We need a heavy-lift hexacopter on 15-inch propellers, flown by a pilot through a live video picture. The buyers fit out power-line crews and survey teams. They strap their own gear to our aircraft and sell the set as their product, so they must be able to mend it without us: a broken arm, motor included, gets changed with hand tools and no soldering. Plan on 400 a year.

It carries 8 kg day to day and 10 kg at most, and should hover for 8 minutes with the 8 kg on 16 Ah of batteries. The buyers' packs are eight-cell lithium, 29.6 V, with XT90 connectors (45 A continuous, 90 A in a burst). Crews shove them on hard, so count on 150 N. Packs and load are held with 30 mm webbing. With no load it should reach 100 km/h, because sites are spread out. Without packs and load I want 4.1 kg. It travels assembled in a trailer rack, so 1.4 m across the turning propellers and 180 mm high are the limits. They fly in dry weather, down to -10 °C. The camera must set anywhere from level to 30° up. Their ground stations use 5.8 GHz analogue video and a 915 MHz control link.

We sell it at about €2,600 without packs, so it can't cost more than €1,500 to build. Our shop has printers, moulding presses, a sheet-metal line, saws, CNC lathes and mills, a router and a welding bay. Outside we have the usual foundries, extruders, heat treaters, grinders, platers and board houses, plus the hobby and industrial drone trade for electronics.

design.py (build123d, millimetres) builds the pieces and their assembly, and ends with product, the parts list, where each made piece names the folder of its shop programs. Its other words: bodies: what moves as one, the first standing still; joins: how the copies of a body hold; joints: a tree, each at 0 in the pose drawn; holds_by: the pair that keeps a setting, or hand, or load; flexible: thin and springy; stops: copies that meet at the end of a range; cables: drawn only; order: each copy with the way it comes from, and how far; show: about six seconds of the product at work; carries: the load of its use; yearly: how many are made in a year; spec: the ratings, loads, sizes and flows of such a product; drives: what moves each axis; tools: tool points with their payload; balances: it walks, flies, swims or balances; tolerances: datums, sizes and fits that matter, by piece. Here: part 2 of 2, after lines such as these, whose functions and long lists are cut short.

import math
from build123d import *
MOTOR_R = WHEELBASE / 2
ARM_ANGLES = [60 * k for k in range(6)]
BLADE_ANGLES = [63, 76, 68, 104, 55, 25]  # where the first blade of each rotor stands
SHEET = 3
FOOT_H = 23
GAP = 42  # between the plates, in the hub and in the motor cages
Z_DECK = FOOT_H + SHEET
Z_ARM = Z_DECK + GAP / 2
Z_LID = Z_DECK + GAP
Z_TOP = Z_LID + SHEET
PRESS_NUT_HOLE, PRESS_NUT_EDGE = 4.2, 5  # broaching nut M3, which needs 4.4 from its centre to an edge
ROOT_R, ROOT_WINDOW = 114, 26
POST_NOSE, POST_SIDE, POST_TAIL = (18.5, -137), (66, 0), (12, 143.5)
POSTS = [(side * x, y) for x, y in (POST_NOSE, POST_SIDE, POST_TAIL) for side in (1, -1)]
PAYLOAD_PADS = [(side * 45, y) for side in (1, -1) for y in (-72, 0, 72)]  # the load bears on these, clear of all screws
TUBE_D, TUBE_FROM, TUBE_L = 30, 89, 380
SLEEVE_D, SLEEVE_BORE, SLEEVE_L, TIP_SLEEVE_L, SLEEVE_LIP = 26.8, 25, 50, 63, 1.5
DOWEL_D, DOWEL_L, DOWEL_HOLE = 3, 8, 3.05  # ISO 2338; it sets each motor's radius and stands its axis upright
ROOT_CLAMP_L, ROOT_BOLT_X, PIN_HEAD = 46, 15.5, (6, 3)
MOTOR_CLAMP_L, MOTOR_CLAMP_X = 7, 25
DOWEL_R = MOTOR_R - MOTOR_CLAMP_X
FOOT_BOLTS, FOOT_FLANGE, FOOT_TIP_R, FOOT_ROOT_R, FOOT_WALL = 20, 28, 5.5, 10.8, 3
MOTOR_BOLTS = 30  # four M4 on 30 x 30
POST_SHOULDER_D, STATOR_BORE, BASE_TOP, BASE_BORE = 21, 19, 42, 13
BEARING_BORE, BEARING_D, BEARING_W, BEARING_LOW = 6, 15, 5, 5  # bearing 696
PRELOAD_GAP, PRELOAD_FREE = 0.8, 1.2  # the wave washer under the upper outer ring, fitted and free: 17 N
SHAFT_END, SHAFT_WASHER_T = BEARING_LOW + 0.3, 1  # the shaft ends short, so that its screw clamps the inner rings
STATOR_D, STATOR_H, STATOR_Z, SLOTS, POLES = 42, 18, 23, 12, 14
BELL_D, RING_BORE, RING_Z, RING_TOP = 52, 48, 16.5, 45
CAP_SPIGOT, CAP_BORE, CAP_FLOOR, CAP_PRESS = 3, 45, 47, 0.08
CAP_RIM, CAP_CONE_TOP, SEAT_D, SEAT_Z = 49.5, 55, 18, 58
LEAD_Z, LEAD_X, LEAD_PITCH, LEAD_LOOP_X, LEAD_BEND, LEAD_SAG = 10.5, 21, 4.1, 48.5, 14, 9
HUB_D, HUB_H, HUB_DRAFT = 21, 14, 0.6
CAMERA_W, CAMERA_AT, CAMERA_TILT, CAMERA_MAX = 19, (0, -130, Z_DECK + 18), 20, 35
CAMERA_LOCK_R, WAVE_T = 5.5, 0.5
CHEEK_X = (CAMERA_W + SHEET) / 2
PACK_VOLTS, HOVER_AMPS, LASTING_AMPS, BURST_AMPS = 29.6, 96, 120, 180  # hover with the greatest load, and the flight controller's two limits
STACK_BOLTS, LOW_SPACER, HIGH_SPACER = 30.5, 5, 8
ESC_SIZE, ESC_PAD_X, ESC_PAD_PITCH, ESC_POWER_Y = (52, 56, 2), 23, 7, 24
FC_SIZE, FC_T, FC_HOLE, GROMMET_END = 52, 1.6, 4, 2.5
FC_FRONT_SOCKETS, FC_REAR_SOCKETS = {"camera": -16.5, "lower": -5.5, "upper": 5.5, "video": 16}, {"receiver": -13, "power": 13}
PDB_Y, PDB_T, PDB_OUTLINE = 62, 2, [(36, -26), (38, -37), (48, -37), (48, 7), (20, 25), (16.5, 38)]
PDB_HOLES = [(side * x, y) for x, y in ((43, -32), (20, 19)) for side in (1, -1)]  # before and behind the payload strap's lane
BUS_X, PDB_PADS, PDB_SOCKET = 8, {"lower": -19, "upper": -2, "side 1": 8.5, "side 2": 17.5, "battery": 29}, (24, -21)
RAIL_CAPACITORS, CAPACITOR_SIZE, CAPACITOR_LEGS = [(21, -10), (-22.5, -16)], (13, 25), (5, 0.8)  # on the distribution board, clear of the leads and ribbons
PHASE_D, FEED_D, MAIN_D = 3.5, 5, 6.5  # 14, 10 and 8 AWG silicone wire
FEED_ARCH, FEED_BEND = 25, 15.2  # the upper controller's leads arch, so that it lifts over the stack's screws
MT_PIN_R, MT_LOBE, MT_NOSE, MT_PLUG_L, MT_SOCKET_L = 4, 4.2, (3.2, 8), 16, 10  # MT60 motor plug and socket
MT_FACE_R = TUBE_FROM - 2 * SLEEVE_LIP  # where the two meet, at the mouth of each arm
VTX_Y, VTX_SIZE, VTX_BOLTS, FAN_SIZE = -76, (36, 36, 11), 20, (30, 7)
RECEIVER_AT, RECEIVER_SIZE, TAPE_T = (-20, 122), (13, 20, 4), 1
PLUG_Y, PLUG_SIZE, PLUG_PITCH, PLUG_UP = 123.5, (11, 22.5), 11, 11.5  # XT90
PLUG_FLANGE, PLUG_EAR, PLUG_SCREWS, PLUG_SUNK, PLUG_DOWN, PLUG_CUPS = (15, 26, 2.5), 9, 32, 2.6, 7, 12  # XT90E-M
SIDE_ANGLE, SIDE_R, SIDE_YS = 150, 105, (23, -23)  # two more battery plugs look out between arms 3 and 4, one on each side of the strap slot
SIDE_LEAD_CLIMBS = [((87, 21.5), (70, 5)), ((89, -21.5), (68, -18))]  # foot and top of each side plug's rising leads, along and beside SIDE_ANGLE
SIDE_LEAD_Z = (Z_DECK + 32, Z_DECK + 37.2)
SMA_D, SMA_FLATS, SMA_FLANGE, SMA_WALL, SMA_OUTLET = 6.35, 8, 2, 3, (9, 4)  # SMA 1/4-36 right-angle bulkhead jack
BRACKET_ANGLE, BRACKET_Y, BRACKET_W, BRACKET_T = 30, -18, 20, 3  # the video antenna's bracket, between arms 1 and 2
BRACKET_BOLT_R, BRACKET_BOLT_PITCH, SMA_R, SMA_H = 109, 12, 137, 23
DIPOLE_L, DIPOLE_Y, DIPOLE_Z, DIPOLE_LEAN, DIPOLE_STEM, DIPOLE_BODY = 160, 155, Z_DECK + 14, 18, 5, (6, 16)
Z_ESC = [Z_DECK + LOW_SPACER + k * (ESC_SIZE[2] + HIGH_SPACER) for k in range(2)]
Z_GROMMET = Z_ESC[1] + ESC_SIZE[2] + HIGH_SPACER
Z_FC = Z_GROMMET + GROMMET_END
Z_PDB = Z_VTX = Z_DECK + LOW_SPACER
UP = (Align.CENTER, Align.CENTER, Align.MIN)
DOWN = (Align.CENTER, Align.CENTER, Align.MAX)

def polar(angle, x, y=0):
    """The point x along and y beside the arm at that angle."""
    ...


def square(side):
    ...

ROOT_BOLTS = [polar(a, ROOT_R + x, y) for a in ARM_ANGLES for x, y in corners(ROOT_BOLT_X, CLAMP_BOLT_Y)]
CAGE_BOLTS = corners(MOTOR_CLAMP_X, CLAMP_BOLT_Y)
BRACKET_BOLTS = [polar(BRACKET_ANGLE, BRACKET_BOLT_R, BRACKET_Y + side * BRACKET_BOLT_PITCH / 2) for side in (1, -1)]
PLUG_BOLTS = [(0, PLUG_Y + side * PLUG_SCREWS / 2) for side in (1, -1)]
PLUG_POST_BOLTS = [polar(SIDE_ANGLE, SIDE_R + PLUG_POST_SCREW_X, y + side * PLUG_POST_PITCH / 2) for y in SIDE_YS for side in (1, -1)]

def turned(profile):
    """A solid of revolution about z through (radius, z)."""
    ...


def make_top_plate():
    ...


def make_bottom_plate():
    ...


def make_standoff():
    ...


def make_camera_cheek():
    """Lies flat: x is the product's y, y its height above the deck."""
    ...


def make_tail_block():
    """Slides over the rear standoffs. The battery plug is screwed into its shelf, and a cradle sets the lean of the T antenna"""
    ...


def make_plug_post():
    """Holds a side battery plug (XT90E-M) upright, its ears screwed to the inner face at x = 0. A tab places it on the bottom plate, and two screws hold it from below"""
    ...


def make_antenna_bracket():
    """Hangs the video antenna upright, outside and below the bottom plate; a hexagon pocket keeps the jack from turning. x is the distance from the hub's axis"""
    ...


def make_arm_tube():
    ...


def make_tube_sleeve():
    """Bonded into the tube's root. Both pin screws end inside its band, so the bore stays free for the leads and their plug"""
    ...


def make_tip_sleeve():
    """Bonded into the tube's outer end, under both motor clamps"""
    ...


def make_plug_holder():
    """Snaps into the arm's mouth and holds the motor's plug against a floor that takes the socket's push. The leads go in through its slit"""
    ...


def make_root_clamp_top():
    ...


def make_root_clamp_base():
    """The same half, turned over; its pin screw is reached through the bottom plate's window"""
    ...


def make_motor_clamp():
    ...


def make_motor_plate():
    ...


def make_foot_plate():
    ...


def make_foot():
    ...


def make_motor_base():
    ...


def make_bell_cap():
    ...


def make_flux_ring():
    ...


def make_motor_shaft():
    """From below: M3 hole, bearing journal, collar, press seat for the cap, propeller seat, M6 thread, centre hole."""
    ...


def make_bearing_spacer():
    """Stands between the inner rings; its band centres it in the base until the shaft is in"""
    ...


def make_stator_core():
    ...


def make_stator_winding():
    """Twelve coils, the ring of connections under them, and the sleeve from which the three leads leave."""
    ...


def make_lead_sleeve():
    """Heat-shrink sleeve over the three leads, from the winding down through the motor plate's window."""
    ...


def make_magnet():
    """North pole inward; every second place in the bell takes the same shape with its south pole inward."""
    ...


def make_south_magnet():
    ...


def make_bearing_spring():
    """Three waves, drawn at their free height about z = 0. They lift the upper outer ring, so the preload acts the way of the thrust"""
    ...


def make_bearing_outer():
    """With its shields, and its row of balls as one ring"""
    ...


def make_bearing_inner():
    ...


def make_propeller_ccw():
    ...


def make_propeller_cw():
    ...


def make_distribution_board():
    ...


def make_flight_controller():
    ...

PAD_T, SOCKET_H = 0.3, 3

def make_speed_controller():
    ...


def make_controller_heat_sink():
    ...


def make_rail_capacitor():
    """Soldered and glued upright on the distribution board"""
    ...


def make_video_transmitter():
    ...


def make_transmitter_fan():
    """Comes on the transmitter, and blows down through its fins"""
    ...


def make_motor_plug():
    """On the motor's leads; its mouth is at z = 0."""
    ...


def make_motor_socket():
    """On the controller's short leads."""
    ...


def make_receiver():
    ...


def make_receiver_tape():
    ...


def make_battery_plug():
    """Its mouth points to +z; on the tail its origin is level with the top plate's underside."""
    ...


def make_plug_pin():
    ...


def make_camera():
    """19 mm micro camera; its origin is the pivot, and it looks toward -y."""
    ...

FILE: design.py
def make_camera_lens():
    with BuildPart() as lens:
        with BuildSketch():
            with BuildLine():
                Polyline((0, -21), (0, -19), (6.5, -19), (6.5, -19.6))
                TangentArc((0, -21), (6.5, -19.6), tangent=(1, 0))
            make_face()
        revolve(axis=Axis.Y)
    return lens.part


def make_dipole_antenna():
    """T antenna; its origin is the middle of the cross bar, and the stem points to -y."""
    with BuildPart() as antenna:
        with Locations(Plane.YZ):
            Cylinder(0.9, DIPOLE_L)
            Cylinder(DIPOLE_BODY[0] / 2, DIPOLE_BODY[1])
        with Locations(Plane.YZ), Locations((0, 0, DIPOLE_L / 2 - 2), (0, 0, 2 - DIPOLE_L / 2)):
            Cylinder(1.4, 4)
        with Locations(Plane.XZ):
            Cylinder(DIPOLE_STEM / 2, DIPOLE_Y - POST_TAIL[1] + 6.5, align=UP)
    return antenna.part


def hexagon(flats, high, bore=0):
    with BuildPart() as part:
        with BuildSketch():
            RegularPolygon(flats / 2, 6, major_radius=False)
            if bore:
                Circle(bore / 2, mode=Mode.SUBTRACT)
        extrude(amount=high)
    return part.part


def make_antenna_jack():
    flange = hexagon(SMA_FLATS, SMA_FLANGE)
    with BuildPart() as jack:
        with Locations((0, 0, -SMA_FLANGE)):
            add(flange)
        Cylinder(SMA_D / 2, 11, align=UP)
        Box(5, 5, SMA_OUTLET[1] + 2, align=DOWN)
        with Locations(Plane.YZ), Locations((0, -SMA_OUTLET[1])):
            Cylinder(1.4, SMA_OUTLET[0], align=DOWN)
    return jack.part


def make_jack_nut():
    return hexagon(SMA_FLATS, 2, SMA_D)


def make_video_antenna():
    return turned([(SMA_D / 2, 0), (4.3, 0), (4.3, 9), (3, 9), (3, 13), (7.5, 16), (7.5, 31), (5.5, 33), (0, 33), (0, 5), (SMA_D / 2, 5)])


# ================================================================ standard parts
def screw(d, length, head, key):
    """head: its outline from the rim up, as (radius, z); key: across the socket's flats."""
    top = head[-1][1]
    body = turned([(0, -length), (0.38 * d, -length), (d / 2, 0.12 * d - length), (d / 2, 0), *head, (0, top)])
    with BuildPart() as part:
        add(body)
        with BuildSketch(Plane.XY.offset(top)):
            RegularPolygon(key / 2, 6, major_radius=False)
        extrude(amount=-0.55 * top, mode=Mode.SUBTRACT)
    return part.part


def cap_screw(d, length):
    """ISO 4762"""
    r, key = {2: (1.9, 1.5), 3: (2.75, 2.5), 4: (3.5, 3)}[d]
    return screw(d, length, [(r, 0), (r, 0.9 * d), (r - 0.08 * d, d)], key)


def button_screw(length):
    """ISO 7380, M3"""
    return screw(3, length, [(2.85, 0), (2.85, 0.25), (2.5, 0.8), (1.3, 1.65)], 2)


def ring(bore, outside, high):
    return turned([(bore / 2, 0), (outside / 2, 0), (outside / 2, high), (bore / 2, high)])


def make_frame_bolt():
    return cap_screw(3, 50)


def make_pin_screw():
    return cap_screw(3, 8)


def make_cage_dowel():
    r = DOWEL_D / 2
    return turned([(0, 0), (r - 0.3, 0), (r, 0.3), (r, DOWEL_L - 0.3), (r - 0.3, DOWEL_L), (0, DOWEL_L)])


def make_motor_screw():
    return cap_screw(4, 10)


def make_camera_screw():
    return cap_screw(2, 6)


def make_stack_screw():
    """ISO 10642, M3 x 40; its origin is the top of its head."""
    body = turned([(0, -40), (1.2, -40), (1.5, -39.7), (1.5, -1.86), (3.36, 0), (0, 0)])
    with BuildPart() as part:
        add(body)
        with BuildSketch():
            RegularPolygon(1, 6, major_radius=False)
        extrude(amount=-1.2, mode=Mode.SUBTRACT)
    return part.part


def make_plug_screw():
    return screw(2.9, 9.5, [(2.75, 0), (2.75, 1.4), (1.8, 2.4)], 2)


def make_bracket_screw():
    return button_screw(12)


def make_board_screw():
    return button_screw(16)


def make_foot_screw():
    return button_screw(12)


def make_transmitter_screw():
    return button_screw(12)


def make_standoff_screw():
    return button_screw(10)


def make_tail_screw():
    return button_screw(10)


def make_shaft_screw():
    """Clamps inner rings and spacer against the collar; it carries the thrust and no torque"""
    return button_screw(8)


def make_shaft_washer():
    return ring(3.2, 9, SHAFT_WASHER_T)


def make_camera_washer():
    """DIN 137; locks the screws, which are eased to set the tilt and drawn tight again"""
    return ring(2.2, 5, WAVE_T)


def make_low_spacer():
    return ring(3.2, 6, LOW_SPACER)


def make_stack_post():
    """Threaded through: it locks a stack screw to the bottom plate"""
    return hexagon(5.5, LOW_SPACER, 3)


def make_high_spacer():
    """Threaded through: each clamps the controller under it, so the grommets carry only the flight controller"""
    return hexagon(5.5, HIGH_SPACER, 3)


def make_payload_pad():
    return turned([(0, -3), (8.4, -3), (10, 0), (0, 0)])


def make_grommet():
    a, b = GROMMET_END, GROMMET_END + FC_T
    return turned([(1.55, 0), (3, 0), (3, a), (FC_HOLE / 2, a), (FC_HOLE / 2, b), (3, b), (3, a + b), (1.55, a + b)])


def make_press_nut():
    """KF2-M3. Its knurl, 4.7 across, cuts its own splines in the laminate; only the teeth's roots are drawn"""
    teeth, body = 16, ring(3, 5.6, 1.5)
    with BuildPart() as nut:
        add(body)
        with BuildSketch():
            Polygon(*[polar(180 * k / teeth, PRESS_NUT_HOLE / 2 + (0.04 if k % 2 else -0.04)) for k in range(2 * teeth)], align=None)
            Circle(3 / 2, mode=Mode.SUBTRACT)
        extrude(amount=-1.5)
    return nut.part


def make_lock_nut():
    body, collar = hexagon(5.5, 2.4, 3), turned([(1.5, 2.4), (2.6, 2.4), (2.2, 4), (1.5, 4)])
    with BuildPart() as nut:
        add([body, collar])
    return nut.part


def make_propeller_nut():
    """DIN 6926, M6"""
    body = hexagon(10, 6.5, 6)
    flange, collar = turned([(3, 0), (7.1, 0), (7.1, 1.1), (4.5, 2.3), (3, 2.3)]), turned([(3, 6.5), (4.8, 6.5), (4.8, 8), (4, 9.1), (3, 9.1)])
    with BuildPart() as nut:
        add([body, flange, collar])
    return nut.part


# ================================================================ places
FLIP = Rot(180, 0, 0)
ARMS = [Rot(0, 0, a) for a in ARM_ANGLES]
ROOTS = [arm * Pos(ROOT_R, 0, Z_ARM) for arm in ARMS]
CAGES = [arm * Pos(MOTOR_R, 0, 0) for arm in ARMS]
MOTORS = [cage * Pos(0, 0, Z_TOP) for cage in CAGES]
ROTORS = [Pos(*polar(a, MOTOR_R), Z_TOP) * Rot(0, 0, turn) for a, turn in zip(ARM_ANGLES, BLADE_ANGLES)]
BEARINGS = [Pos(0, 0, BEARING_LOW), Pos(0, 0, BASE_TOP - BEARING_W)]
CAMERA = Pos(*CAMERA_AT) * Rot(-CAMERA_TILT, 0, 0)
BRACKET = Rot(0, 0, BRACKET_ANGLE) * Pos(0, BRACKET_Y, Z_DECK)
SMA = BRACKET * Pos(SMA_R, 0, SMA_H) * FLIP
PLUG_POSTS = [Rot(0, 0, SIDE_ANGLE) * Pos(SIDE_R, y, Z_DECK) for y in SIDE_YS]
SIDE_PLUGS = [post * Pos(PLUG_SUNK, 0, GAP / 2) * Rot(0, 90, 0) * Rot(0, 0, -90) for post in PLUG_POSTS]
PLUGS = [Pos(0, PLUG_Y, Z_LID), *SIDE_PLUGS]
MOUTHS = [arm * Pos(MT_FACE_R, 0, Z_ARM) * Rot(0, 90, 0) * Rot(0, 0, 180 if k % 3 == 1 else 0) for k, arm in enumerate(ARMS)]

if __name__ == "__main__":
    standoff, cheek, tube, sleeve = make_standoff(), make_camera_cheek(), make_arm_tube(), make_tube_sleeve()
    clamp_top, clamp_base, motor_clamp = make_root_clamp_top(), make_root_clamp_base(), make_motor_clamp()
    motor_plate, foot_plate, foot = make_motor_plate(), make_foot_plate(), make_foot()
    base, cap, flux_ring, shaft = make_motor_base(), make_bell_cap(), make_flux_ring(), make_motor_shaft()
    core, winding, magnet, outer, inner = make_stator_core(), make_stator_winding(), make_magnet(), make_bearing_outer(), make_bearing_inner()
    ccw, cw, propeller_nut = make_propeller_ccw(), make_propeller_cw(), make_propeller_nut()
    controller, heat_sink, plug_pin = make_speed_controller(), make_controller_heat_sink(), make_plug_pin()
    bolt, pin_screw, motor_screw, camera_screw = make_frame_bolt(), make_pin_screw(), make_motor_screw(), make_camera_screw()
    stack_screw, board_screw, foot_screw, transmitter_screw = make_stack_screw(), make_board_screw(), make_foot_screw(), make_transmitter_screw()
    standoff_screw, tail_screw, shaft_screw, shaft_washer = make_standoff_screw(), make_tail_screw(), make_shaft_screw(), make_shaft_washer()
    low_spacer, high_spacer, grommet, press_nut, lock_nut = make_low_spacer(), make_high_spacer(), make_grommet(), make_press_nut(), make_lock_nut()
    camera_washer, bearing_spacer, bearing_spring, south_magnet = make_camera_washer(), make_bearing_spacer(), make_bearing_spring(), make_south_magnet()
    tip_sleeve, dowel, lead_sleeve, stack_post, payload_pad = make_tip_sleeve(), make_cage_dowel(), make_lead_sleeve(), make_stack_post(), make_payload_pad()
    holder, motor_plug, motor_socket, plug_screw, bracket_screw = make_plug_holder(), make_motor_plug(), make_motor_socket(), make_plug_screw(), make_bracket_screw()
    battery_plug, plug_post, rail_capacitor = make_battery_plug(), make_plug_post(), make_rail_capacitor()
    camera_at = [CAMERA * Pos(side * (CAMERA_W / 2 + SHEET), y, 0) * Rot(0, side * 90, 0) for side in (1, -1) for y in (0, CAMERA_LOCK_R)]
    stack_at = square(STACK_BOLTS)
    board_at = [(x, PDB_Y + y) for x, y in PDB_HOLES]
    transmitter_at = [(x, VTX_Y + y) for x, y in square(VTX_BOLTS)]
    assembly = Compound(children=[
        Pos(0, 0, FOOT_H) * make_bottom_plate(),  # Bottom plate-1
        Pos(0, 0, Z_LID) * make_top_plate(),  # Top plate-1
        *[Pos(x, y, Z_DECK) * standoff for x, y in POSTS],  # Standoff
        *[Pos(x, y, FOOT_H) * FLIP * standoff_screw for x, y in POSTS[:4]],  # Standoff screw
        *[Pos(x, y, Z_TOP) * standoff_screw for x, y in POSTS[:4]],  # Standoff screw
        *[Pos(x, y, FOOT_H) * FLIP * tail_screw for x, y in POSTS[4:]],  # Tail screw
        *[Pos(x, y, Z_TOP) * tail_screw for x, y in POSTS[4:]],  # Tail screw
        *[arm * Pos(TUBE_FROM, 0, Z_ARM) * tube for arm in ARMS],  # Arm tube
        *[arm * Pos(TUBE_FROM, 0, Z_ARM) * Rot(0, 90, 0) * sleeve for arm in ARMS],  # Tube sleeve
        *[arm * Pos(TUBE_FROM + TUBE_L, 0, Z_ARM) * Rot(0, -90, 0) * tip_sleeve for arm in ARMS],  # Tip sleeve
        *[mouth * holder for mouth in MOUTHS],  # Plug holder
        *[mouth * motor_plug for mouth in MOUTHS],  # Motor plug
        *[mouth * motor_socket for mouth in MOUTHS],  # Motor socket
        *[root * clamp_top for root in ROOTS],  # Root clamp top
        *[root * FLIP * clamp_base for root in ROOTS],  # Root clamp base
        *[root * side * Pos(0, 0, GAP / 2 - PIN_HEAD[1]) * pin_screw for root in ROOTS for side in (Rot(), FLIP)],  # Pin screw
        *[cage * Pos(x, 0, Z_ARM) * side * motor_clamp for cage in CAGES for side in (FLIP, Rot()) for x in (-MOTOR_CLAMP_X, MOTOR_CLAMP_X)],  # Motor clamp
        *[arm * Pos(DOWEL_R, 0, Z_ARM - SLEEVE_BORE / 2 - DOWEL_L) * dowel for arm in ARMS],  # Cage dowel
        *[cage * Pos(0, 0, Z_LID) * motor_plate for cage in CAGES],  # Motor plate
        *[cage * Pos(0, 0, FOOT_H) * foot_plate for cage in CAGES],  # Foot plate
        *[cage * Pos(x, y, Z_TOP) * bolt for cage in CAGES for x, y in CAGE_BOLTS],  # Frame bolt
        *[Pos(x, y, Z_TOP) * bolt for x, y in ROOT_BOLTS],  # Frame bolt
        *[cage * Pos(x, y, FOOT_H) * FLIP * press_nut for cage in CAGES for x, y in CAGE_BOLTS],  # Press nut
        *[Pos(x, y, FOOT_H) * FLIP * press_nut for x, y in ROOT_BOLTS],  # Press nut
        *[cage * foot for cage in CAGES],  # Foot
        *[cage * Pos(x, y, FOOT_H - FOOT_WALL) * FLIP * foot_screw for cage in CAGES for x, y in square(FOOT_BOLTS)],  # Foot screw
        *[cage * Pos(x, y, Z_DECK) * lock_nut for cage in CAGES for x, y in square(FOOT_BOLTS)],  # Lock nut
        *[motor * base for motor in MOTORS],  # Motor base
        *[motor * Pos(x, y, -SHEET) * FLIP * motor_screw for motor in MOTORS for x, y in square(MOTOR_BOLTS)],  # Motor screw
        *[motor * core for motor in MOTORS],  # Stator core
        *[motor * winding for motor in MOTORS],  # Stator winding
        *[motor * lead_sleeve for motor in MOTORS],  # Lead sleeve
        *[motor * Pos(0, 0, BASE_TOP - BEARING_W - PRELOAD_GAP / 2) * bearing_spring for motor in MOTORS],  # Bearing spring
        *[motor * place * outer for motor in MOTORS for place in BEARINGS],  # Bearing outer
        *[rotor * place * inner for rotor in ROTORS for place in BEARINGS],  # Bearing inner
        *[rotor * Pos(0, 0, BEARING_LOW + BEARING_W) * bearing_spacer for rotor in ROTORS],  # Bearing spacer
        *[rotor * shaft for rotor in ROTORS],  # Motor shaft
        *[rotor * cap for rotor in ROTORS],  # Bell cap
        *[rotor * flux_ring for rotor in ROTORS],  # Flux ring
        *[rotor * Rot(0, 0, 360 * k / POLES) * magnet for rotor in ROTORS for k in range(0, POLES, 2)],  # Magnet
        *[rotor * Rot(0, 0, 360 * k / POLES) * south_magnet for rotor in ROTORS for k in range(1, POLES, 2)],  # South magnet
        *[rotor * Pos(0, 0, BEARING_LOW) * FLIP * shaft_washer for rotor in ROTORS],  # Shaft washer
        *[rotor * Pos(0, 0, BEARING_LOW - SHAFT_WASHER_T) * FLIP * shaft_screw for rotor in ROTORS],  # Shaft screw
        *[rotor * Pos(0, 0, SEAT_Z) * ccw for rotor in ROTORS[0::2]],  # Propeller CCW
        *[rotor * Pos(0, 0, SEAT_Z) * cw for rotor in ROTORS[1::2]],  # Propeller CW
        *[rotor * Pos(0, 0, SEAT_Z + HUB_H) * propeller_nut for rotor in ROTORS],  # Propeller nut
        *[Pos(x, y, FOOT_H) * FLIP * stack_screw for x, y in stack_at],  # Stack screw
        *[Pos(x, y, Z_DECK) * stack_post for x, y in stack_at],  # Stack post
        *[Pos(x, y, Z_DECK) * low_spacer for x, y in board_at + transmitter_at],  # Low spacer
        *[Pos(x, y, z + ESC_SIZE[2]) * high_spacer for z in Z_ESC for x, y in stack_at],  # High spacer
        *[Pos(0, 0, z) * controller for z in Z_ESC],  # Speed controller
        *[Pos(0, 0, z) * heat_sink for z in Z_ESC],  # Controller heat sink
        Pos(0, 0, Z_FC) * make_flight_controller(),  # Flight controller-1
        *[Pos(x, y, Z_GROMMET) * grommet for x, y in stack_at],  # Grommet
        *[Pos(x, y, Z_FC + FC_T + GROMMET_END) * lock_nut for x, y in stack_at],  # Lock nut
        Pos(0, PDB_Y, Z_PDB) * make_distribution_board(),  # Distribution board-1
        *[Pos(x, PDB_Y + y, Z_PDB + PDB_T) * rail_capacitor for x, y in RAIL_CAPACITORS],  # Rail capacitor
        *[Pos(x, y, FOOT_H) * FLIP * board_screw for x, y in board_at],  # Board screw
        *[Pos(x, y, Z_PDB + PDB_T) * lock_nut for x, y in board_at],  # Lock nut
        Pos(0, VTX_Y, Z_VTX) * make_video_transmitter(),  # Video transmitter-1
        Pos(0, VTX_Y, Z_VTX + VTX_SIZE[2]) * make_transmitter_fan(),  # Transmitter fan-1
        *[Pos(x, y, FOOT_H) * FLIP * transmitter_screw for x, y in transmitter_at],  # Transmitter screw
        Pos(*RECEIVER_AT, Z_DECK) * make_receiver_tape(),  # Receiver tape-1
        Pos(*RECEIVER_AT, Z_DECK + TAPE_T) * make_receiver(),  # Receiver-1
        Pos(0, 0, Z_DECK) * make_tail_block(),  # Tail block-1
        *[post * plug_post for post in PLUG_POSTS],  # Plug post
        *[plug * battery_plug for plug in PLUGS],  # Battery plug
        *[plug * Pos(0, side * PLUG_PITCH / 2, 0) * plug_pin for plug in PLUGS for side in (1, -1)],  # Plug pin
        *[Pos(x, y, Z_LID - PLUG_SUNK) * plug_screw for x, y in PLUG_BOLTS],  # Plug screw
        *[plug * Pos(0, side * PLUG_SCREWS / 2, -PLUG_SUNK - PLUG_FLANGE[2]) * FLIP * plug_screw for plug in SIDE_PLUGS for side in (1, -1)],  # Plug screw
        *[Pos(x, y, FOOT_H) * FLIP * plug_screw for x, y in PLUG_POST_BOLTS],  # Plug screw
        Pos(0, DIPOLE_Y, DIPOLE_Z) * Rot(0, -DIPOLE_LEAN, 0) * make_dipole_antenna(),  # Dipole antenna-1
        BRACKET * make_antenna_bracket(),  # Antenna bracket-1
        *[Pos(x, y, FOOT_H) * FLIP * bracket_screw for x, y in BRACKET_BOLTS],  # Bracket screw
        *[Pos(x, y, Z_DECK + BRACKET_T) * lock_nut for x, y in BRACKET_BOLTS],  # Lock nut
        *[Pos(x, y, FOOT_H) * payload_pad for x, y in PAYLOAD_PADS],  # Payload pad
        SMA * make_antenna_jack(),  # Antenna jack-1
        SMA * Pos(0, 0, SMA_WALL) * make_jack_nut(),  # Jack nut-1
        SMA * Pos(0, 0, 6) * make_video_antenna(),  # Video antenna-1
        *[Plane.YZ.offset(side * CHEEK_X - SHEET / 2).location * Pos(0, Z_DECK, 0) * cheek for side in (1, -1)],  # Camera cheek
        CAMERA * make_camera(),  # Camera-1
        CAMERA * make_camera_lens(),  # Camera lens-1
        *[place * camera_washer for place in camera_at],  # Camera washer
        *[place * Pos(0, 0, WAVE_T) * camera_screw for place in camera_at],  # Camera screw
    ])


# ================================================================ cables
def cable(d, finish, way, radius=None, last="frame"):
    """A cable along straight runs between the points of way, bent round each corner."""
    points, radius = [Vector(p) for p in way], radius or 3.3 * d
    through = [(points[0], points[1] - points[0])]
    for before, corner, after in zip(points, points[1:], points[2:]):
        a, b = (corner - before).normalized(), (after - corner).normalized()
        half = math.radians(a.get_angle(b)) / 2
        through.append((corner - a * radius * math.tan(half), a))
        if half > 0.4:
            through.append((corner + (b - a).normalized() * radius * (1 / math.cos(half) - 1), a + b))
        through.append((corner + b * radius * math.tan(half), b))
    through.append((points[-1], points[-1] - points[-2]))
    bodies = ["frame"] * (len(through) - 1) + [last]
    return {"d": d, "finish": finish, "through": [[body, list(p), list(v.normalized())] for body, (p, v) in zip(bodies, through)]}


def phase_pin(arm, k):
    """Where phase k stands in that arm's plug: beside the tube's axis, and its height."""
    y, z = polar([(0, 120, 240), (60, 300, 180), (240, 120, 0)][arm % 3][k], MT_PIN_R)
    return y, Z_ARM + z


def motor_lead(arm, k):
    """From the winding in its sleeve down the motor plate's window, and through the tube to the plug in its root."""
    beside, loop, (y, z) = (-1 if arm % 3 == 2 else 1) * (1 - k) * LEAD_PITCH, MOTOR_R + LEAD_LOOP_X, phase_pin(arm, k)
    way = [(MOTOR_R + LEAD_X, beside, Z_TOP + LEAD_Z), (loop, beside, Z_TOP + LEAD_Z), (loop, beside, Z_ARM - LEAD_SAG), (MOTOR_R - 40, beside, Z_ARM - LEAD_SAG),
           (ROOT_R + 50, y, z), (MT_FACE_R + MT_PLUG_L, y, z)]
    return cable(PHASE_D, "black rubber", [(*polar(ARM_ANGLES[arm], x, y), z) for x, y, z in way], LEAD_BEND)


def controller_lead(arm, k):
    """From the arm's socket to a pad, where it is soldered before the stack is built. Arms 1 to 3 go to the upper controller, 4 to 6 to the lower."""
    y, z = phase_pin(arm, k)
    start, z_pad = MT_FACE_R - MT_SOCKET_L, Z_ESC[arm < 3] + ESC_SIZE[2] + PAD_T + PHASE_D / 2
    way = [(*polar(ARM_ANGLES[arm], x, y), z) for x in (start, start - 4.5)]
    if arm % 3:
        hand, out, pad = (-1 if arm % 3 == 2 else 1), 9 + 6 * k, (2.5 - k) * ESC_PAD_PITCH
        rest = [(hand * (ESC_PAD_X + out), pad + out, z_pad), (hand * ESC_PAD_X, pad, z_pad)]
    else:
        pad = -(0.5 + k) * ESC_PAD_PITCH
        rest = [(POST_SIDE[0] - 3, (5.5, -7, -8)[k], z), (ESC_PAD_X + 13, pad, z_pad), (ESC_PAD_X, pad, z_pad)]
    return cable(PHASE_D, "black rubber", way + [(*polar(0 if arm < 3 else 180, x, y), z) for x, y, z in rest], 11)

def power_leads(side, finish):
    """Tail plug to distribution board, and from there to each speed controller; the stripped ends in the board's holes are left out"""
    x, pin, top, upper = side * BUS_X, PLUG_Y - side * PLUG_PITCH / 2, Z_PDB + PDB_T, PDB_Y + PDB_PADS["upper"]
    low, high = [z + ESC_SIZE[2] + PAD_T + FEED_D / 2 for z in Z_ESC]
    return [cable(MAIN_D, finish, [(0, pin, Z_LID - PLUG_CUPS), (x / 2, pin, top + MAIN_D / 2), (x, PDB_Y + PDB_PADS["battery"], top + MAIN_D / 2)], 19.6),
            cable(FEED_D, finish, [(x, PDB_Y + PDB_PADS["lower"], top + FEED_D / 2), (x, ESC_POWER_Y, low)]),
            cable(FEED_D, finish, [(x, upper, top), (x, upper, high + FEED_ARCH), (x, ESC_POWER_Y + 6, high), (x, ESC_POWER_Y, high)], FEED_BEND)]


def side_lead(k, side, finish):
    """From side plug k past the root clamps, over arm 3's leads, to its own pad on the distribution board; the heat-shrink over the solder cup and the stripped ends are left out"""
    cup, high = SIDE_PLUGS[k] * Pos(0, -side * PLUG_PITCH / 2, -PLUG_CUPS), SIDE_LEAD_Z[side > 0]
    foot, top = [polar(SIDE_ANGLE, *point) for point in SIDE_LEAD_CLIMBS[k]]
    pad = (side * BUS_X, PDB_Y + PDB_PADS[f"side {k + 1}"])
    return cable(FEED_D, finish, [cup.position, (*foot, cup.position.Z), (*top, high), (*pad, high), (*pad, Z_PDB + PDB_T)], FEED_BEND)


def ribbon(colours, way, radius, last="frame"):
    """28 AWG cores side by side at the 1 mm pitch of their JST SH plugs, whose housings are left out"""
    return [cable(0.8, f"{colour} plastic", [(x + k - (len(colours) - 1) / 2, y, z) for x, y, z in way], radius, last) for k, colour in enumerate(colours)]


def signal_leads():
    z, edge, front, rear = Z_FC + FC_T + SOCKET_H / 2, FC_SIZE / 2, FC_FRONT_SOCKETS, FC_REAR_SOCKETS
    lower, upper = [level + ESC_SIZE[2] + SOCKET_H / 2 for level in Z_ESC]
    socket, feed = -ESC_SIZE[1] / 2, (PDB_SOCKET[0], PDB_Y + PDB_SOCKET[1])
    camera, behind = [tuple((CAMERA * Pos(0, y, 0)).position) for y in (8.5, 19)]
    rx, rx_z, vtx = RECEIVER_AT, Z_DECK + TAPE_T + RECEIVER_SIZE[2] / 2, VTX_Y + VTX_SIZE[1] / 2
    under_side_leads = [(rear["receiver"], y, level) for y, level in ((44, z), (64, Z_ARM - 3), (92, Z_ARM - 3))]
    # The camera's ribbon runs under the transmitter, between its spacers, which keep it out of the fan
    under_transmitter = [(0, VTX_Y + end * (VTX_SIZE[1] / 2 + 4), Z_VTX - 2) for end in (1, -1)]
    throttles = ["white", "white", "white", "black", "green", "blue"]
    side, high = VTX_SIZE[0] / 2, Z_LID - 4
    jack, before, bend = [(SMA * Pos(-x, 0, -SMA_OUTLET[1])).position for x in (SMA_OUTLET[0], 35, 87)]
    return [*ribbon(throttles, [(front["upper"], -edge, z), (front["upper"], socket - 7, z), (0, socket - 7, upper), (0, socket, upper)], 4),
            *ribbon(throttles, [(front["lower"], -edge, z), (front["lower"], socket - 12, z), (0, socket - 12, lower), (0, socket, lower)], 4),
            *ribbon(["blue", "red", "black", "black", "orange", "orange"], [(*feed, Z_PDB + PDB_T + 4.3), (*feed, z - 13), (rear["power"], edge + 7, z), (rear["power"], edge, z)], 4),
            *ribbon(["black", "yellow", "green", "black", "black", "orange", "orange"], [(front["video"], -edge, z), (front["video"], vtx + 12, z), (12, vtx + 12, Z_VTX + 4), (12, vtx, Z_VTX + 4)], 4),
            *ribbon(["yellow", "black", "red"], [(front["camera"], -edge, z), (front["camera"], socket - 7, z), *under_transmitter, behind, camera], 5, "camera"),
            *ribbon(["white", "green", "red", "black"], [(rear["receiver"], edge, z), *under_side_leads, (rx[0], 106, rx_z), (rx[0], rx[1] - RECEIVER_SIZE[1] / 2, rx_z)], 5),
            cable(1.8, "black plastic", [(side, VTX_Y, Z_VTX + 4), (side + 7, VTX_Y, Z_VTX + 4), (side + 7, VTX_Y, high), (bend.X, -40, high), (bend.X, bend.Y, high), before, jack], 5.6),
            cable(1.1, "black plastic", [(rx[0], rx[1] + 4, rx_z + 2), (rx[0], rx[1] + 4, DIPOLE_Z - 3), (0, POST_TAIL[1] - 12, DIPOLE_Z), (0, POST_TAIL[1] - 6.5, DIPOLE_Z)])]


# ================================================================ product
def names(piece, first, count):
    return [f"{piece}-{k}" for k in range(first, first + count)]


def of(piece, n, count=1):
    """The copies of a piece that belong to arm n."""
    return names(piece, (n - 1) * count + 1, count)


def put(copies, way=None, travel=0):
    return {"put": copies, "from": list(way), "travel": travel} if way else {"put": copies}


def propeller_of(n):
    return f"Propeller {'CCW' if n % 2 else 'CW'}-{(n + 1) // 2}"


def female(d, pitch, start, end):
    return {"male": False, "d": d, "pitch": pitch, "from": list(start), "to": list(end)}


ABOVE, BELOW, BEHIND = (0, 0, 1), (0, 0, -1), (0, 1, 0)
SIX = range(1, 7)


def magnets_of(n):
    return of("Magnet", n, POLES // 2) + of("South magnet", n, POLES // 2)


def inward(n, far=1):
    return [*polar(ARM_ANGLES[n - 1], -far), 0]


def side_plug_steps(n):
    inside = [*polar(SIDE_ANGLE, -1), 0]
    return {"group": f"side plug {n}", "steps": [
        put(of("Plug post", n)), put([f"Battery plug-{n + 1}", *of("Plug pin", n + 1, 2)], inside, 20), put(of("Plug screw", n + 1, 2), inside, 20)]}


def arm_steps(n):
    """The finished bell is balanced to G6.3 (1.2 g mm) with putty inside its rim, and each propeller to 0.5 g mm by sanding; neither is a listed step"""
    bearings, clamps, pins = list(zip(of("Bearing outer", n, 2), of("Bearing inner", n, 2))), of("Motor clamp", n, 4), of("Pin screw", n, 2)
    return [
        {"group": f"bell {n}", "steps": [put(of("Bell cap", n)), put(of("Motor shaft", n), BELOW, 45), put(of("Flux ring", n), BELOW, 45), put(magnets_of(n), BELOW, 40)]},
        {"group": f"motor {n}", "steps": [
            put(of("Motor base", n)), put(list(bearings[0]), BELOW, 15), put(of("Bearing spacer", n), ABOVE, 35), put(of("Bearing spring", n), ABOVE, 10), put(list(bearings[1]), ABOVE, 10),
            put(of("Stator core", n) + of("Stator winding", n) + of("Lead sleeve", n), ABOVE, 50),
            put([f"@bell {n}"], ABOVE, 45), put(of("Shaft washer", n), BELOW, 10), put(of("Shaft screw", n), BELOW, 15),
            put(of("Motor plate", n), BELOW, 10), put(of("Motor screw", n, 4), BELOW, 15)]},
        {"group": f"foot {n}", "steps": [
            put(of("Foot plate", n)), put(of("Press nut", n, 4), BELOW, 5), put(of("Foot", n), BELOW, 10), put(of("Foot screw", n, 4), BELOW, 30), put(of("Lock nut", n, 4), ABOVE, 10)]},
        {"group": f"pinned half {n}", "steps": [put(clamps[:1]), put(of("Cage dowel", n), BELOW, 10)]},
        {"group": f"plug {n}", "steps": [put(of("Plug holder", n)), put(of("Motor plug", n), inward(n), 20)]},
        {"group": f"arm {n}", "steps": [
            put(of("Arm tube", n)), put(of("Tube sleeve", n), inward(n), 55), put(of("Tip sleeve", n), inward(n, -1), 65),
            put(of("Root clamp base", n), BELOW, 20), put(pins[1:], BELOW, 15), put(of("Root clamp top", n), ABOVE, 20), put(pins[:1], ABOVE, 15),
            put([f"@pinned half {n}"], BELOW, 20), put(clamps[1:2], BELOW, 20), put(clamps[2:], ABOVE, 20), put([f"@foot {n}"], BELOW, 15), put([f"@motor {n}"], ABOVE, 15),
            put(of("Frame bolt", n, 4), ABOVE, 90), put([f"@plug {n}"], inward(n), 20)]},
    ]


CARBON = {"material": "phenolic laminate", "finish": "#38393a plastic"}
BLACK_ALLOY = {"material": "aluminium 6061-T6", "finish": "#242528 anodised"}
STATOR = "wound stator 4218, 12 slots, 380 rpm/V, 33.6 V 50 A, of a brushless motor"
CONTROLLER = "four-channel brushless speed controller, 8S 33.6 V, 80 A a channel, with shunts, a current limit on each channel, a current output and a heat sink"
PLUG = "XT90E-M panel plug with screw ears, 45 A continuous, 90 A burst"
TRANSMITTER = "video transmitter 5.8 GHz, 48 channels, 3 W output, 12 V 1.1 A, finned case with fan 30 x 7"
MAGNET = "arc magnet N52H, R24 x R21.5 x 19, 15 degrees"
CAMERA_UNIT = "FPV camera 19 mm, 1500 TVL, 165 degrees, 5 V 0.8 W"
BLACK_STEEL = {"finish": "blackened steel"}
SPACER_ALLOY = {"material": "aluminium 6061-T6", "finish": "aluminium"}

product = {
    "name": "Heavy-lift FPV hexacopter, 15 inch",
    "yearly": 400,
    "pieces": {
        "Top plate": {"folder": "top_plate", **CARBON},
        "Bottom plate": {"folder": "bottom_plate", **CARBON},
        "Motor plate": {"folder": "motor_plate", **CARBON},
        "Foot plate": {"folder": "foot_plate", **CARBON},
        "Camera cheek": {"folder": "camera_cheek", **CARBON},
        "Arm tube": {"folder": "arm_tube", **CARBON, "finish": "#303032 plastic"},
        "Tube sleeve": {"folder": "tube_sleeve", **BLACK_ALLOY},
        "Tip sleeve": {"folder": "tip_sleeve", **BLACK_ALLOY},
        "Root clamp top": {"folder": "root_clamp_top", **BLACK_ALLOY, "material": "aluminium 6063-T6"},
        "Root clamp base": {"folder": "root_clamp_top", **BLACK_ALLOY, "material": "aluminium 6063-T6"},
        "Motor clamp": {"folder": "motor_clamp", **BLACK_ALLOY},
        "Standoff": {"folder": "standoff", "material": "aluminium 6061-T6", "finish": "aluminium"},
        "Foot": {"folder": "foot", "material": "TPU", "finish": "black rubber"},
        "Tail block": {"folder": "tail_block", "material": "PA12", "finish": "black plastic"},
        "Plug post": {"folder": "plug_post", "material": "PA12", "finish": "black plastic"},
        "Antenna bracket": {"folder": "antenna_bracket", "material": "PA12", "finish": "black plastic"},
        "Plug holder": {"folder": "plug_holder", "material": "PA6", "finish": "black plastic"},
        "Motor base": {"folder": "motor_base", **BLACK_ALLOY},
        "Bell cap": {"folder": "bell_cap", **BLACK_ALLOY, "material": "aluminium 7075-T6"},
        "Flux ring": {"folder": "flux_ring", "material": "mild steel S235", "finish": "#242528 paint"},
        "Motor shaft": {"folder": "motor_shaft", "material": "stainless steel 420", "finish": "stainless steel"},
        "Bearing spacer": {"folder": "bearing_spacer", "material": "aluminium 6061-T6", "finish": "aluminium"},
        "Propeller CCW": {"folder": "propeller_ccw", "material": "PA6-GF30", "finish": "#2c2d30 plastic"},
        "Propeller CW": {"folder": "propeller_cw", "material": "PA6-GF30", "finish": "#2c2d30 plastic"},
        "Distribution board": {"folder": "distribution_board", "material": "FR4", "finish": "green plastic"},
        "Flight controller": {"folder": "flight_controller", "material": "FR4", "finish": "black plastic"},
        "Stator core": {"bought": STATOR, "material": "electrical steel M270-35A", "finish": "steel", "grams": 82},
        "Stator winding": {"bought": STATOR, "material": "copper", "finish": "copper", "grams": 48},
        "Lead sleeve": {"bought": STATOR, "material": "HDPE", "finish": "#3c4048 plastic", "grams": 0.6},
        "Magnet": {"bought": f"{MAGNET}, north pole inward", "finish": "nickel", "grams": 2.1},
        "South magnet": {"bought": f"{MAGNET}, south pole inward", "finish": "nickel", "grams": 2.1},
        "Bearing spring": {"bought": "bearing preload wave washer 14.8 x 12.2 x 0.2, 1.2 high, 43 N/mm", "material": "spring steel", "finish": "steel", "flexible": True, "grams": 0.1},
        "Motor plug": {"bought": "MT60 three-pole plug, male, 60 A", "material": "PA6", "finish": "#e8b020 plastic", "grams": 3.5},
        "Motor socket": {"bought": "MT60 three-pole plug, female, 60 A", "material": "PA6", "finish": "#e8b020 plastic", "grams": 3.5},
        "Bearing outer": {"bought": "BEARING 696"},
        "Bearing inner": {"bought": "BEARING 696"},
        "Speed controller": {"bought": CONTROLLER, "finish": "black plastic", "grams": 32},
        "Controller heat sink": {"bought": CONTROLLER, "material": "aluminium 6063-T6", "finish": "aluminium", "grams": 8},
        "Rail capacitor": {"bought": "low-ESR electrolytic capacitor 1000 uF 50 V, 13 x 25", "finish": "black plastic", "grams": 6},
        "Video transmitter": {"bought": TRANSMITTER, "material": "aluminium 6061-T6", "finish": "#b02018 paint", "grams": 26,
                              "threads": [female(3, 0.5, (x, y, 0), (x, y, 6)) for x, y in square(VTX_BOLTS)]},
        "Transmitter fan": {"bought": TRANSMITTER, "material": "PBT-GF30", "finish": "black plastic", "grams": 5},
        "Receiver": {"bought": "radio receiver 915 MHz, 5 V 0.5 W", "finish": "black plastic", "grams": 2},
        "Receiver tape": {"bought": "double-sided foam tape 13 x 20 x 1", "material": "foam", "finish": "grey plastic", "grams": 0.1},
        "Dipole antenna": {"bought": "T antenna 915 MHz, 160 mm", "finish": "black plastic", "grams": 3.5},
        "Antenna jack": {"bought": "right-angle SMA bulkhead jack on a coaxial pigtail", "material": "brass C360", "finish": "gold", "grams": 3,
                         "threads": [{"male": True, "d": SMA_D, "pitch": 0.706, "from": [0, 0, 0], "to": [0, 0, 11]}]},
        "Jack nut": {"bought": "SMA nut 1/4-36", "material": "brass C360", "finish": "gold", "grams": 0.4, "threads": [female(SMA_D, 0.706, (0, 0, 0), (0, 0, 2))]},
        "Video antenna": {"bought": "stubby antenna 5.8 GHz, SMA", "finish": "black plastic", "grams": 5, "threads": [female(SMA_D, 0.706, (0, 0, 0), (0, 0, 5))]},
        "Battery plug": {"bought": PLUG, "material": "PA6", "finish": "#e8b020 plastic", "grams": 4},
        "Plug pin": {"bought": PLUG, "material": "brass C360", "finish": "gold", "grams": 3},
        "Camera": {"bought": CAMERA_UNIT, "finish": "black plastic", "grams": 8,
                   "threads": [female(2, 0.4, (side * CAMERA_W / 2, y, 0), (side * (CAMERA_W / 2 - 4), y, 0)) for side in (1, -1) for y in (0, CAMERA_LOCK_R)]},
        "Camera lens": {"bought": CAMERA_UNIT, "material": "glass", "finish": "#2c3448 plastic", "grams": 1},
        "Frame bolt": {"bought": "ISO4762 M3x50", **BLACK_STEEL},
        "Pin screw": {"bought": "ISO4762 M3x8", **BLACK_STEEL},
        "Cage dowel": {"bought": "ISO2338 3x8", "finish": "stainless steel"},
        "Plug screw": {"bought": "TAPPING 2.9x9.5", **BLACK_STEEL},
        "Bracket screw": {"bought": "ISO7380 M3x12", **BLACK_STEEL},
        "Motor screw": {"bought": "ISO4762 M4x10", **BLACK_STEEL},
        "Camera screw": {"bought": "ISO4762 M2x6", **BLACK_STEEL},
        "Stack screw": {"bought": "ISO10642 M3x40", **BLACK_STEEL},
        "Board screw": {"bought": "ISO7380 M3x16", **BLACK_STEEL},
        "Foot screw": {"bought": "ISO7380 M3x12", "finish": "stainless steel"},
        "Transmitter screw": {"bought": "ISO7380 M3x12", **BLACK_STEEL},
        "Standoff screw": {"bought": "ISO7380 M3x10", "finish": "stainless steel"},
        "Tail screw": {"bought": "ISO7380 M3x10", **BLACK_STEEL},
        "Shaft screw": {"bought": "ISO7380 M3x8", **BLACK_STEEL},
        "Shaft washer": {"bought": "heavy washer DIN 7349 M3", "material": "stainless steel 304", "finish": "stainless steel", "grams": 0.45},
        "Camera washer": {"bought": "DIN137 M2", **BLACK_STEEL},
        "Press nut": {"bought": "knurled broaching nut KF2-M3 for laminates", "finish": "stainless steel", "grams": 0.3, "threads": [female(3, 0.5, (0, 0, 1.5), (0, 0, -1.5))]},
        "Lock nut": {"bought": "ISO10511 M3", **BLACK_STEEL},
        "Propeller nut": {"bought": "flanged lock nut DIN 6926 M6", **BLACK_STEEL, "grams": 4, "threads": [female(6, 1, (0, 0, 0), (0, 0, 6.5))]},
        "Low spacer": {"bought": "nylon spacer 3.2 x 6 x 5", "material": "PA6", "finish": "white plastic", "grams": 0.1},
        "Stack post": {"bought": "hexagon spacer M3 x 5, threaded through", **SPACER_ALLOY, "grams": 0.3, "threads": [female(3, 0.5, (0, 0, 0), (0, 0, LOW_SPACER))]},
        "High spacer": {"bought": "hexagon spacer M3 x 8, threaded through", **SPACER_ALLOY, "grams": 0.4, "threads": [female(3, 0.5, (0, 0, 0), (0, 0, HIGH_SPACER))]},
        "Payload pad": {"bought": "FOOT 20x3"},
        "Grommet": {"bought": "silicone damping grommet M3 for a 4 mm hole", "material": "silicone", "finish": "#e06020 rubber", "grams": 0.15},
    },
    "bodies": {
        "frame": [],
        **{f"rotor {n}": [*of("Motor shaft", n), *of("Bell cap", n), *of("Flux ring", n), *magnets_of(n), *of("Bearing inner", n, 2),
                          *of("Bearing spacer", n), *of("Shaft washer", n), *of("Shaft screw", n), propeller_of(n), *of("Propeller nut", n)] for n in SIX},
        "camera": ["Camera-1", "Camera lens-1", *names("Camera washer", 1, 4), *names("Camera screw", 1, 4)],
    },
    # The frame bolts are drawn to 0.8 N m, the propeller nuts to 4 N m, which sinks the seat's teeth 0.1 into the hub
    # Screws without a lock nut are set with threadlocker, and the lower outer rings with retaining compound; neither is listed as a join
    "joins": [
        *[[f"{a}-{n}", f"{b}-{n}", how] for n in SIX for a, b, how in [
            ("Tube sleeve", "Arm tube", "glue"), ("Stator core", "Motor base", "glue"), ("Motor shaft", "Bell cap", "press"), ("Flux ring", "Bell cap", "press"),
            ("Root clamp top", "Arm tube", "clamp"), ("Root clamp base", "Arm tube", "clamp"), ("Tip sleeve", "Arm tube", "glue"),
            ("Plug holder", "Tube sleeve", "snap"), ("Motor plug", "Plug holder", "press"), ("Motor socket", "Motor plug", "press")]],
        *[[f"Cage dowel-{n}", of("Motor clamp", n, 4)[0], "press"] for n in SIX],
        *[[half, f"Arm tube-{n}", "clamp"] for n in SIX for half in of("Motor clamp", n, 4)],
        *[[copy, f"Flux ring-{n}", "glue"] for n in SIX for copy in magnets_of(n)],
        *[[of("Bearing outer", n, 2)[0], f"Motor base-{n}", "press"] for n in SIX],
        *[[pad, "Bottom plate-1", "glue"] for pad in names("Payload pad", 1, len(PAYLOAD_PADS))],
        *[[nut, f"Foot plate-{n}", "press"] for n in SIX for nut in of("Press nut", n, 4)],
        *[[nut, "Bottom plate-1", "press"] for nut in names("Press nut", 25, 24)],
        *[[copy, "Distribution board-1", "glue"] for copy in names("Rail capacitor", 1, len(RAIL_CAPACITORS))],
        ["Receiver tape-1", "Bottom plate-1", "glue"], ["Receiver-1", "Receiver tape-1", "glue"], ["Dipole antenna-1", "Tail block-1", "glue"],
    ],
    # Spigot and ring are held to h7 and H7, so that every pair grips, in the cold too
    "tolerances": {piece: {"features": [{"at": [d / 2, 0, RING_TOP - CAP_SPIGOT / 2], "size": band}]}
                   for piece, d, band in (("Bell cap", RING_BORE + CAP_PRESS, "h7"), ("Flux ring", RING_BORE, "H7"))},
    "joints": [
        # Each rotor's axis points the way it turns: anticlockwise and clockwise by turns
        *[{"name": f"rotor {n}", "type": "hinge", "on": "frame", "moves": f"rotor {n}", "at": [*polar(ARM_ANGLES[n - 1], MOTOR_R), Z_TOP + STATOR_Z], "axis": [0, 0, 1 if n % 2 else -1]} for n in SIX],
        {"name": "camera tilt", "type": "hinge", "on": "frame", "moves": "camera", "at": list(CAMERA_AT), "axis": [-1, 0, 0],
         "range": [-CAMERA_TILT, CAMERA_MAX - CAMERA_TILT], "holds_by": ["Camera-1", "Camera cheek-1"]},
    ],
    "stops": [{"joint": "camera tilt", "at": end, "between": ["Camera screw-2", "Camera cheek-1"]} for end in (-CAMERA_TILT, CAMERA_MAX - CAMERA_TILT)],
    # Direct drives of 0.025 N m/A: 34 A lasting, 50 A peak; the speed is that without load, 380 rpm/V at 33.6 V
    # Hover at rated load takes 24 N and 0.64 N m a rotor at 4,750 rpm; peak torque gives 46 N at 6,600 rpm, for the rotors that lead in a roll or yaw
    "drives": [{"joint": f"rotor {n}", "by": [f"Stator core-{n}", f"Flux ring-{n}"], "rated": 0.85, "peak": 1.25, "speed": 380 * 33.6 * 6, "brake": False} for n in SIX],
    "tools": [{"on": "Bottom plate-1", "at": [0, 0, FOOT_H], "payload_kg": 8}],
    "balances": True,
    "carries": [{"on": ["Bottom plate-1"], "newtons": 98}],
    # Battery rail: three like 8S packs of 5.3 Ah in parallel, 29.6 V (33.6 V full), 79 A in hover at rated load and 96 A with 10 kg. It has no main fuse, which could drop the aircraft
    # Each pack has its own XT90 of 45 A continuous, and its own leads to the distribution board: two 8 AWG from the tail, two 10 AWG from each side plug
    # Each controller measures its current on shunts and holds every channel to the motor's 50 A; the flight controller adds the two current signals
    # It lets the total reach 180 A for 5 s (60 A a plug), then holds it to 120 A (40 A a plug, and the motors' rated torque); it warns at that limit and of low voltage
    # Speed controllers: battery rail by two 10 AWG leads each; three channels of 80 A on each; throttles, telemetry and current by a six-core ribbon from the flight controller
    # Two low-ESR capacitors of 1000 uF and 50 V across the battery rail, on the distribution board between the controllers' feeds
    # Motors 1 to 3: upper controller; motors 4 to 6: lower controller; three 14 AWG leads each, with a keyed MT60 at the arm's root; no brakes or encoders, the controllers sense back-EMF
    # Controllers, sockets, distribution board and battery plugs are soldered into one harness on the bench; in the frame everything is plugged
    # 5 V rail, 1 A, from a fused converter on the distribution board: flight controller (3.3 V on board: processor, gyro, barometer, overlay), camera, receiver
    # 12 V rail, 1.5 A, from a second fused converter, on two pairs of cores in the same ribbon and through the flight controller: video transmitter with its fan, 1.1 A
    # Video: camera, overlay chip, transmitter, coaxial cable, SMA jack, stubby antenna. Control: T antenna, coaxial cable, receiver, serial ribbon
    # Stop: the radio's arming switch and the lost-link failsafe cut all six throttles; pulling the three plugs isolates everything
    "cables": [*[lead(arm, k) for lead in (motor_lead, controller_lead) for arm in range(6) for k in range(3)], *power_leads(-1, "red rubber"), *power_leads(1, "black rubber"), *signal_leads(),
               *[side_lead(k, side, finish) for k in range(2) for side, finish in ((-1, "red rubber"), (1, "black rubber"))]],
    "order": [
        *[step for n in SIX for step in arm_steps(n)],
        {"group": "pilot", "steps": [put(["Flight controller-1"]), put(names("Grommet", 1, 4), ABOVE, 8)]},
        {"group": "camera", "steps": [
            put(["Camera-1", "Camera lens-1"]), put(["Camera cheek-1"], (1, 0, 0), 10), put(["Camera cheek-2"], (-1, 0, 0), 10),
            put(names("Camera washer", 1, 2), (1, 0, 0), 5), put(names("Camera washer", 3, 2), (-1, 0, 0), 5),
            put(names("Camera screw", 1, 2), (1, 0, 0), 10), put(names("Camera screw", 3, 2), (-1, 0, 0), 10)]},
        {"group": "tail", "steps": [put(["Tail block-1"]), put(["Battery plug-1", *names("Plug pin", 1, 2)], ABOVE, 20), put(names("Plug screw", 1, 2), ABOVE, 30)]},
        side_plug_steps(1), side_plug_steps(2),
        {"group": "bracket", "steps": [put(["Antenna bracket-1"]), put(["Antenna jack-1"], ABOVE, 15), put(["Jack nut-1"], BELOW, 12)]},
        {"group": "board", "steps": [put(["Distribution board-1"]), put(names("Rail capacitor", 1, len(RAIL_CAPACITORS)), ABOVE, 10)]},
        {"group": "hub", "steps": [
            put(["Bottom plate-1"]), put(names("Press nut", 25, 24), BELOW, 5), put(names("Stack screw", 1, 4), BELOW, 45), put(names("Stack post", 1, 4), ABOVE, 45),
            put(names("Board screw", 1, 4), BELOW, 20), put(names("Low spacer", 1, 8), ABOVE, 45),
            put(names("Standoff", 1, 2) + names("Standoff", 5, 2), ABOVE, 45), put(names("Standoff screw", 1, 2) + names("Tail screw", 1, 2), BELOW, 15),
            # The soldered harness goes down as one, with the upper controller folded back on its leads; the side plugs hang on theirs until the arms are plugged
            put(["Speed controller-1", "Controller heat sink-1", "@board", "@tail"], ABOVE, 55), put(names("High spacer", 1, 4), ABOVE, 35),
            put(["Speed controller-2", "Controller heat sink-2"], ABOVE, 30), put(names("High spacer", 5, 4), ABOVE, 25), put(["@pilot"], ABOVE, 20), put(names("Lock nut", 25, 4), ABOVE, 10),
            put(names("Lock nut", 29, 4), ABOVE, 35),
            put(["Video transmitter-1", "Transmitter fan-1"], ABOVE, 40), put(names("Transmitter screw", 1, 4), BELOW, 15),
            put(["@bracket"], ABOVE, 45), put(names("Bracket screw", 1, 2), BELOW, 15), put(names("Lock nut", 33, 2), ABOVE, 35),
            put(["Receiver tape-1"], ABOVE, 40), put(["Receiver-1"], ABOVE, 40), put(["@camera"], ABOVE, 50)]},
        put(["@hub"]),
        *[put([f"@arm {n}"], ABOVE, 85) for n in SIX],
        *[{"put": of("Motor socket", n), "path": [inward(n, MT_NOSE[1] + 1), [0, 0, 40]]} for n in SIX],
        put(["@side plug 1"], ABOVE, 45), put(["@side plug 2"], ABOVE, 45), put(names("Plug screw", 7, 4), BELOW, 15),
        put(names("Standoff", 3, 2), ABOVE, 45), put(names("Standoff screw", 3, 2), BELOW, 15),
        put(["Top plate-1"], ABOVE, 90), put(names("Frame bolt", 25, 24), ABOVE, 55), put(names("Standoff screw", 5, 4) + names("Tail screw", 3, 2), ABOVE, 15),
        put(names("Payload pad", 1, len(PAYLOAD_PADS)), BELOW, 5), put(["Video antenna-1"], BELOW, 8), put(["Dipole antenna-1"], BEHIND, 35),
        put([propeller_of(n) for n in SIX], ABOVE, 35), put(names("Propeller nut", 1, 6), ABOVE, 20),
    ],
    "show": [
        {"move": {"camera tilt": -CAMERA_TILT}, "seconds": 0.6},
        {"move": {"camera tilt": CAMERA_MAX - CAMERA_TILT}, "seconds": 0.8},
        {"move": {"camera tilt": 0, **{f"rotor {n}": 240 for n in SIX}}, "seconds": 1.4, "steady": True},
        {"move": {f"rotor {n}": 2160 for n in SIX}, "seconds": 3.6, "steady": True},
    ],
    "spec": {
        "grams": 4100,
        # The power is that of hover with the carried load
        "volts": PACK_VOLTS, "watts": round(PACK_VOLTS * HOVER_AMPS, -1), "amps": {"hover": HOVER_AMPS, "lasting": LASTING_AMPS, "burst": BURST_AMPS},
        # Full thrust on a rotor, and a hand's hard push on the tail plug and on a side plug
        "loads": [{"on": "Motor plate-1", "newtons": 50, "way": [0, 0, 1]}, {"on": "Battery plug-1", "newtons": 150, "way": [0, 0, -1]},
                  {"on": "Battery plug-3", "newtons": 150, "way": [*polar(SIDE_ANGLE, -1), 0]}],
    },
}
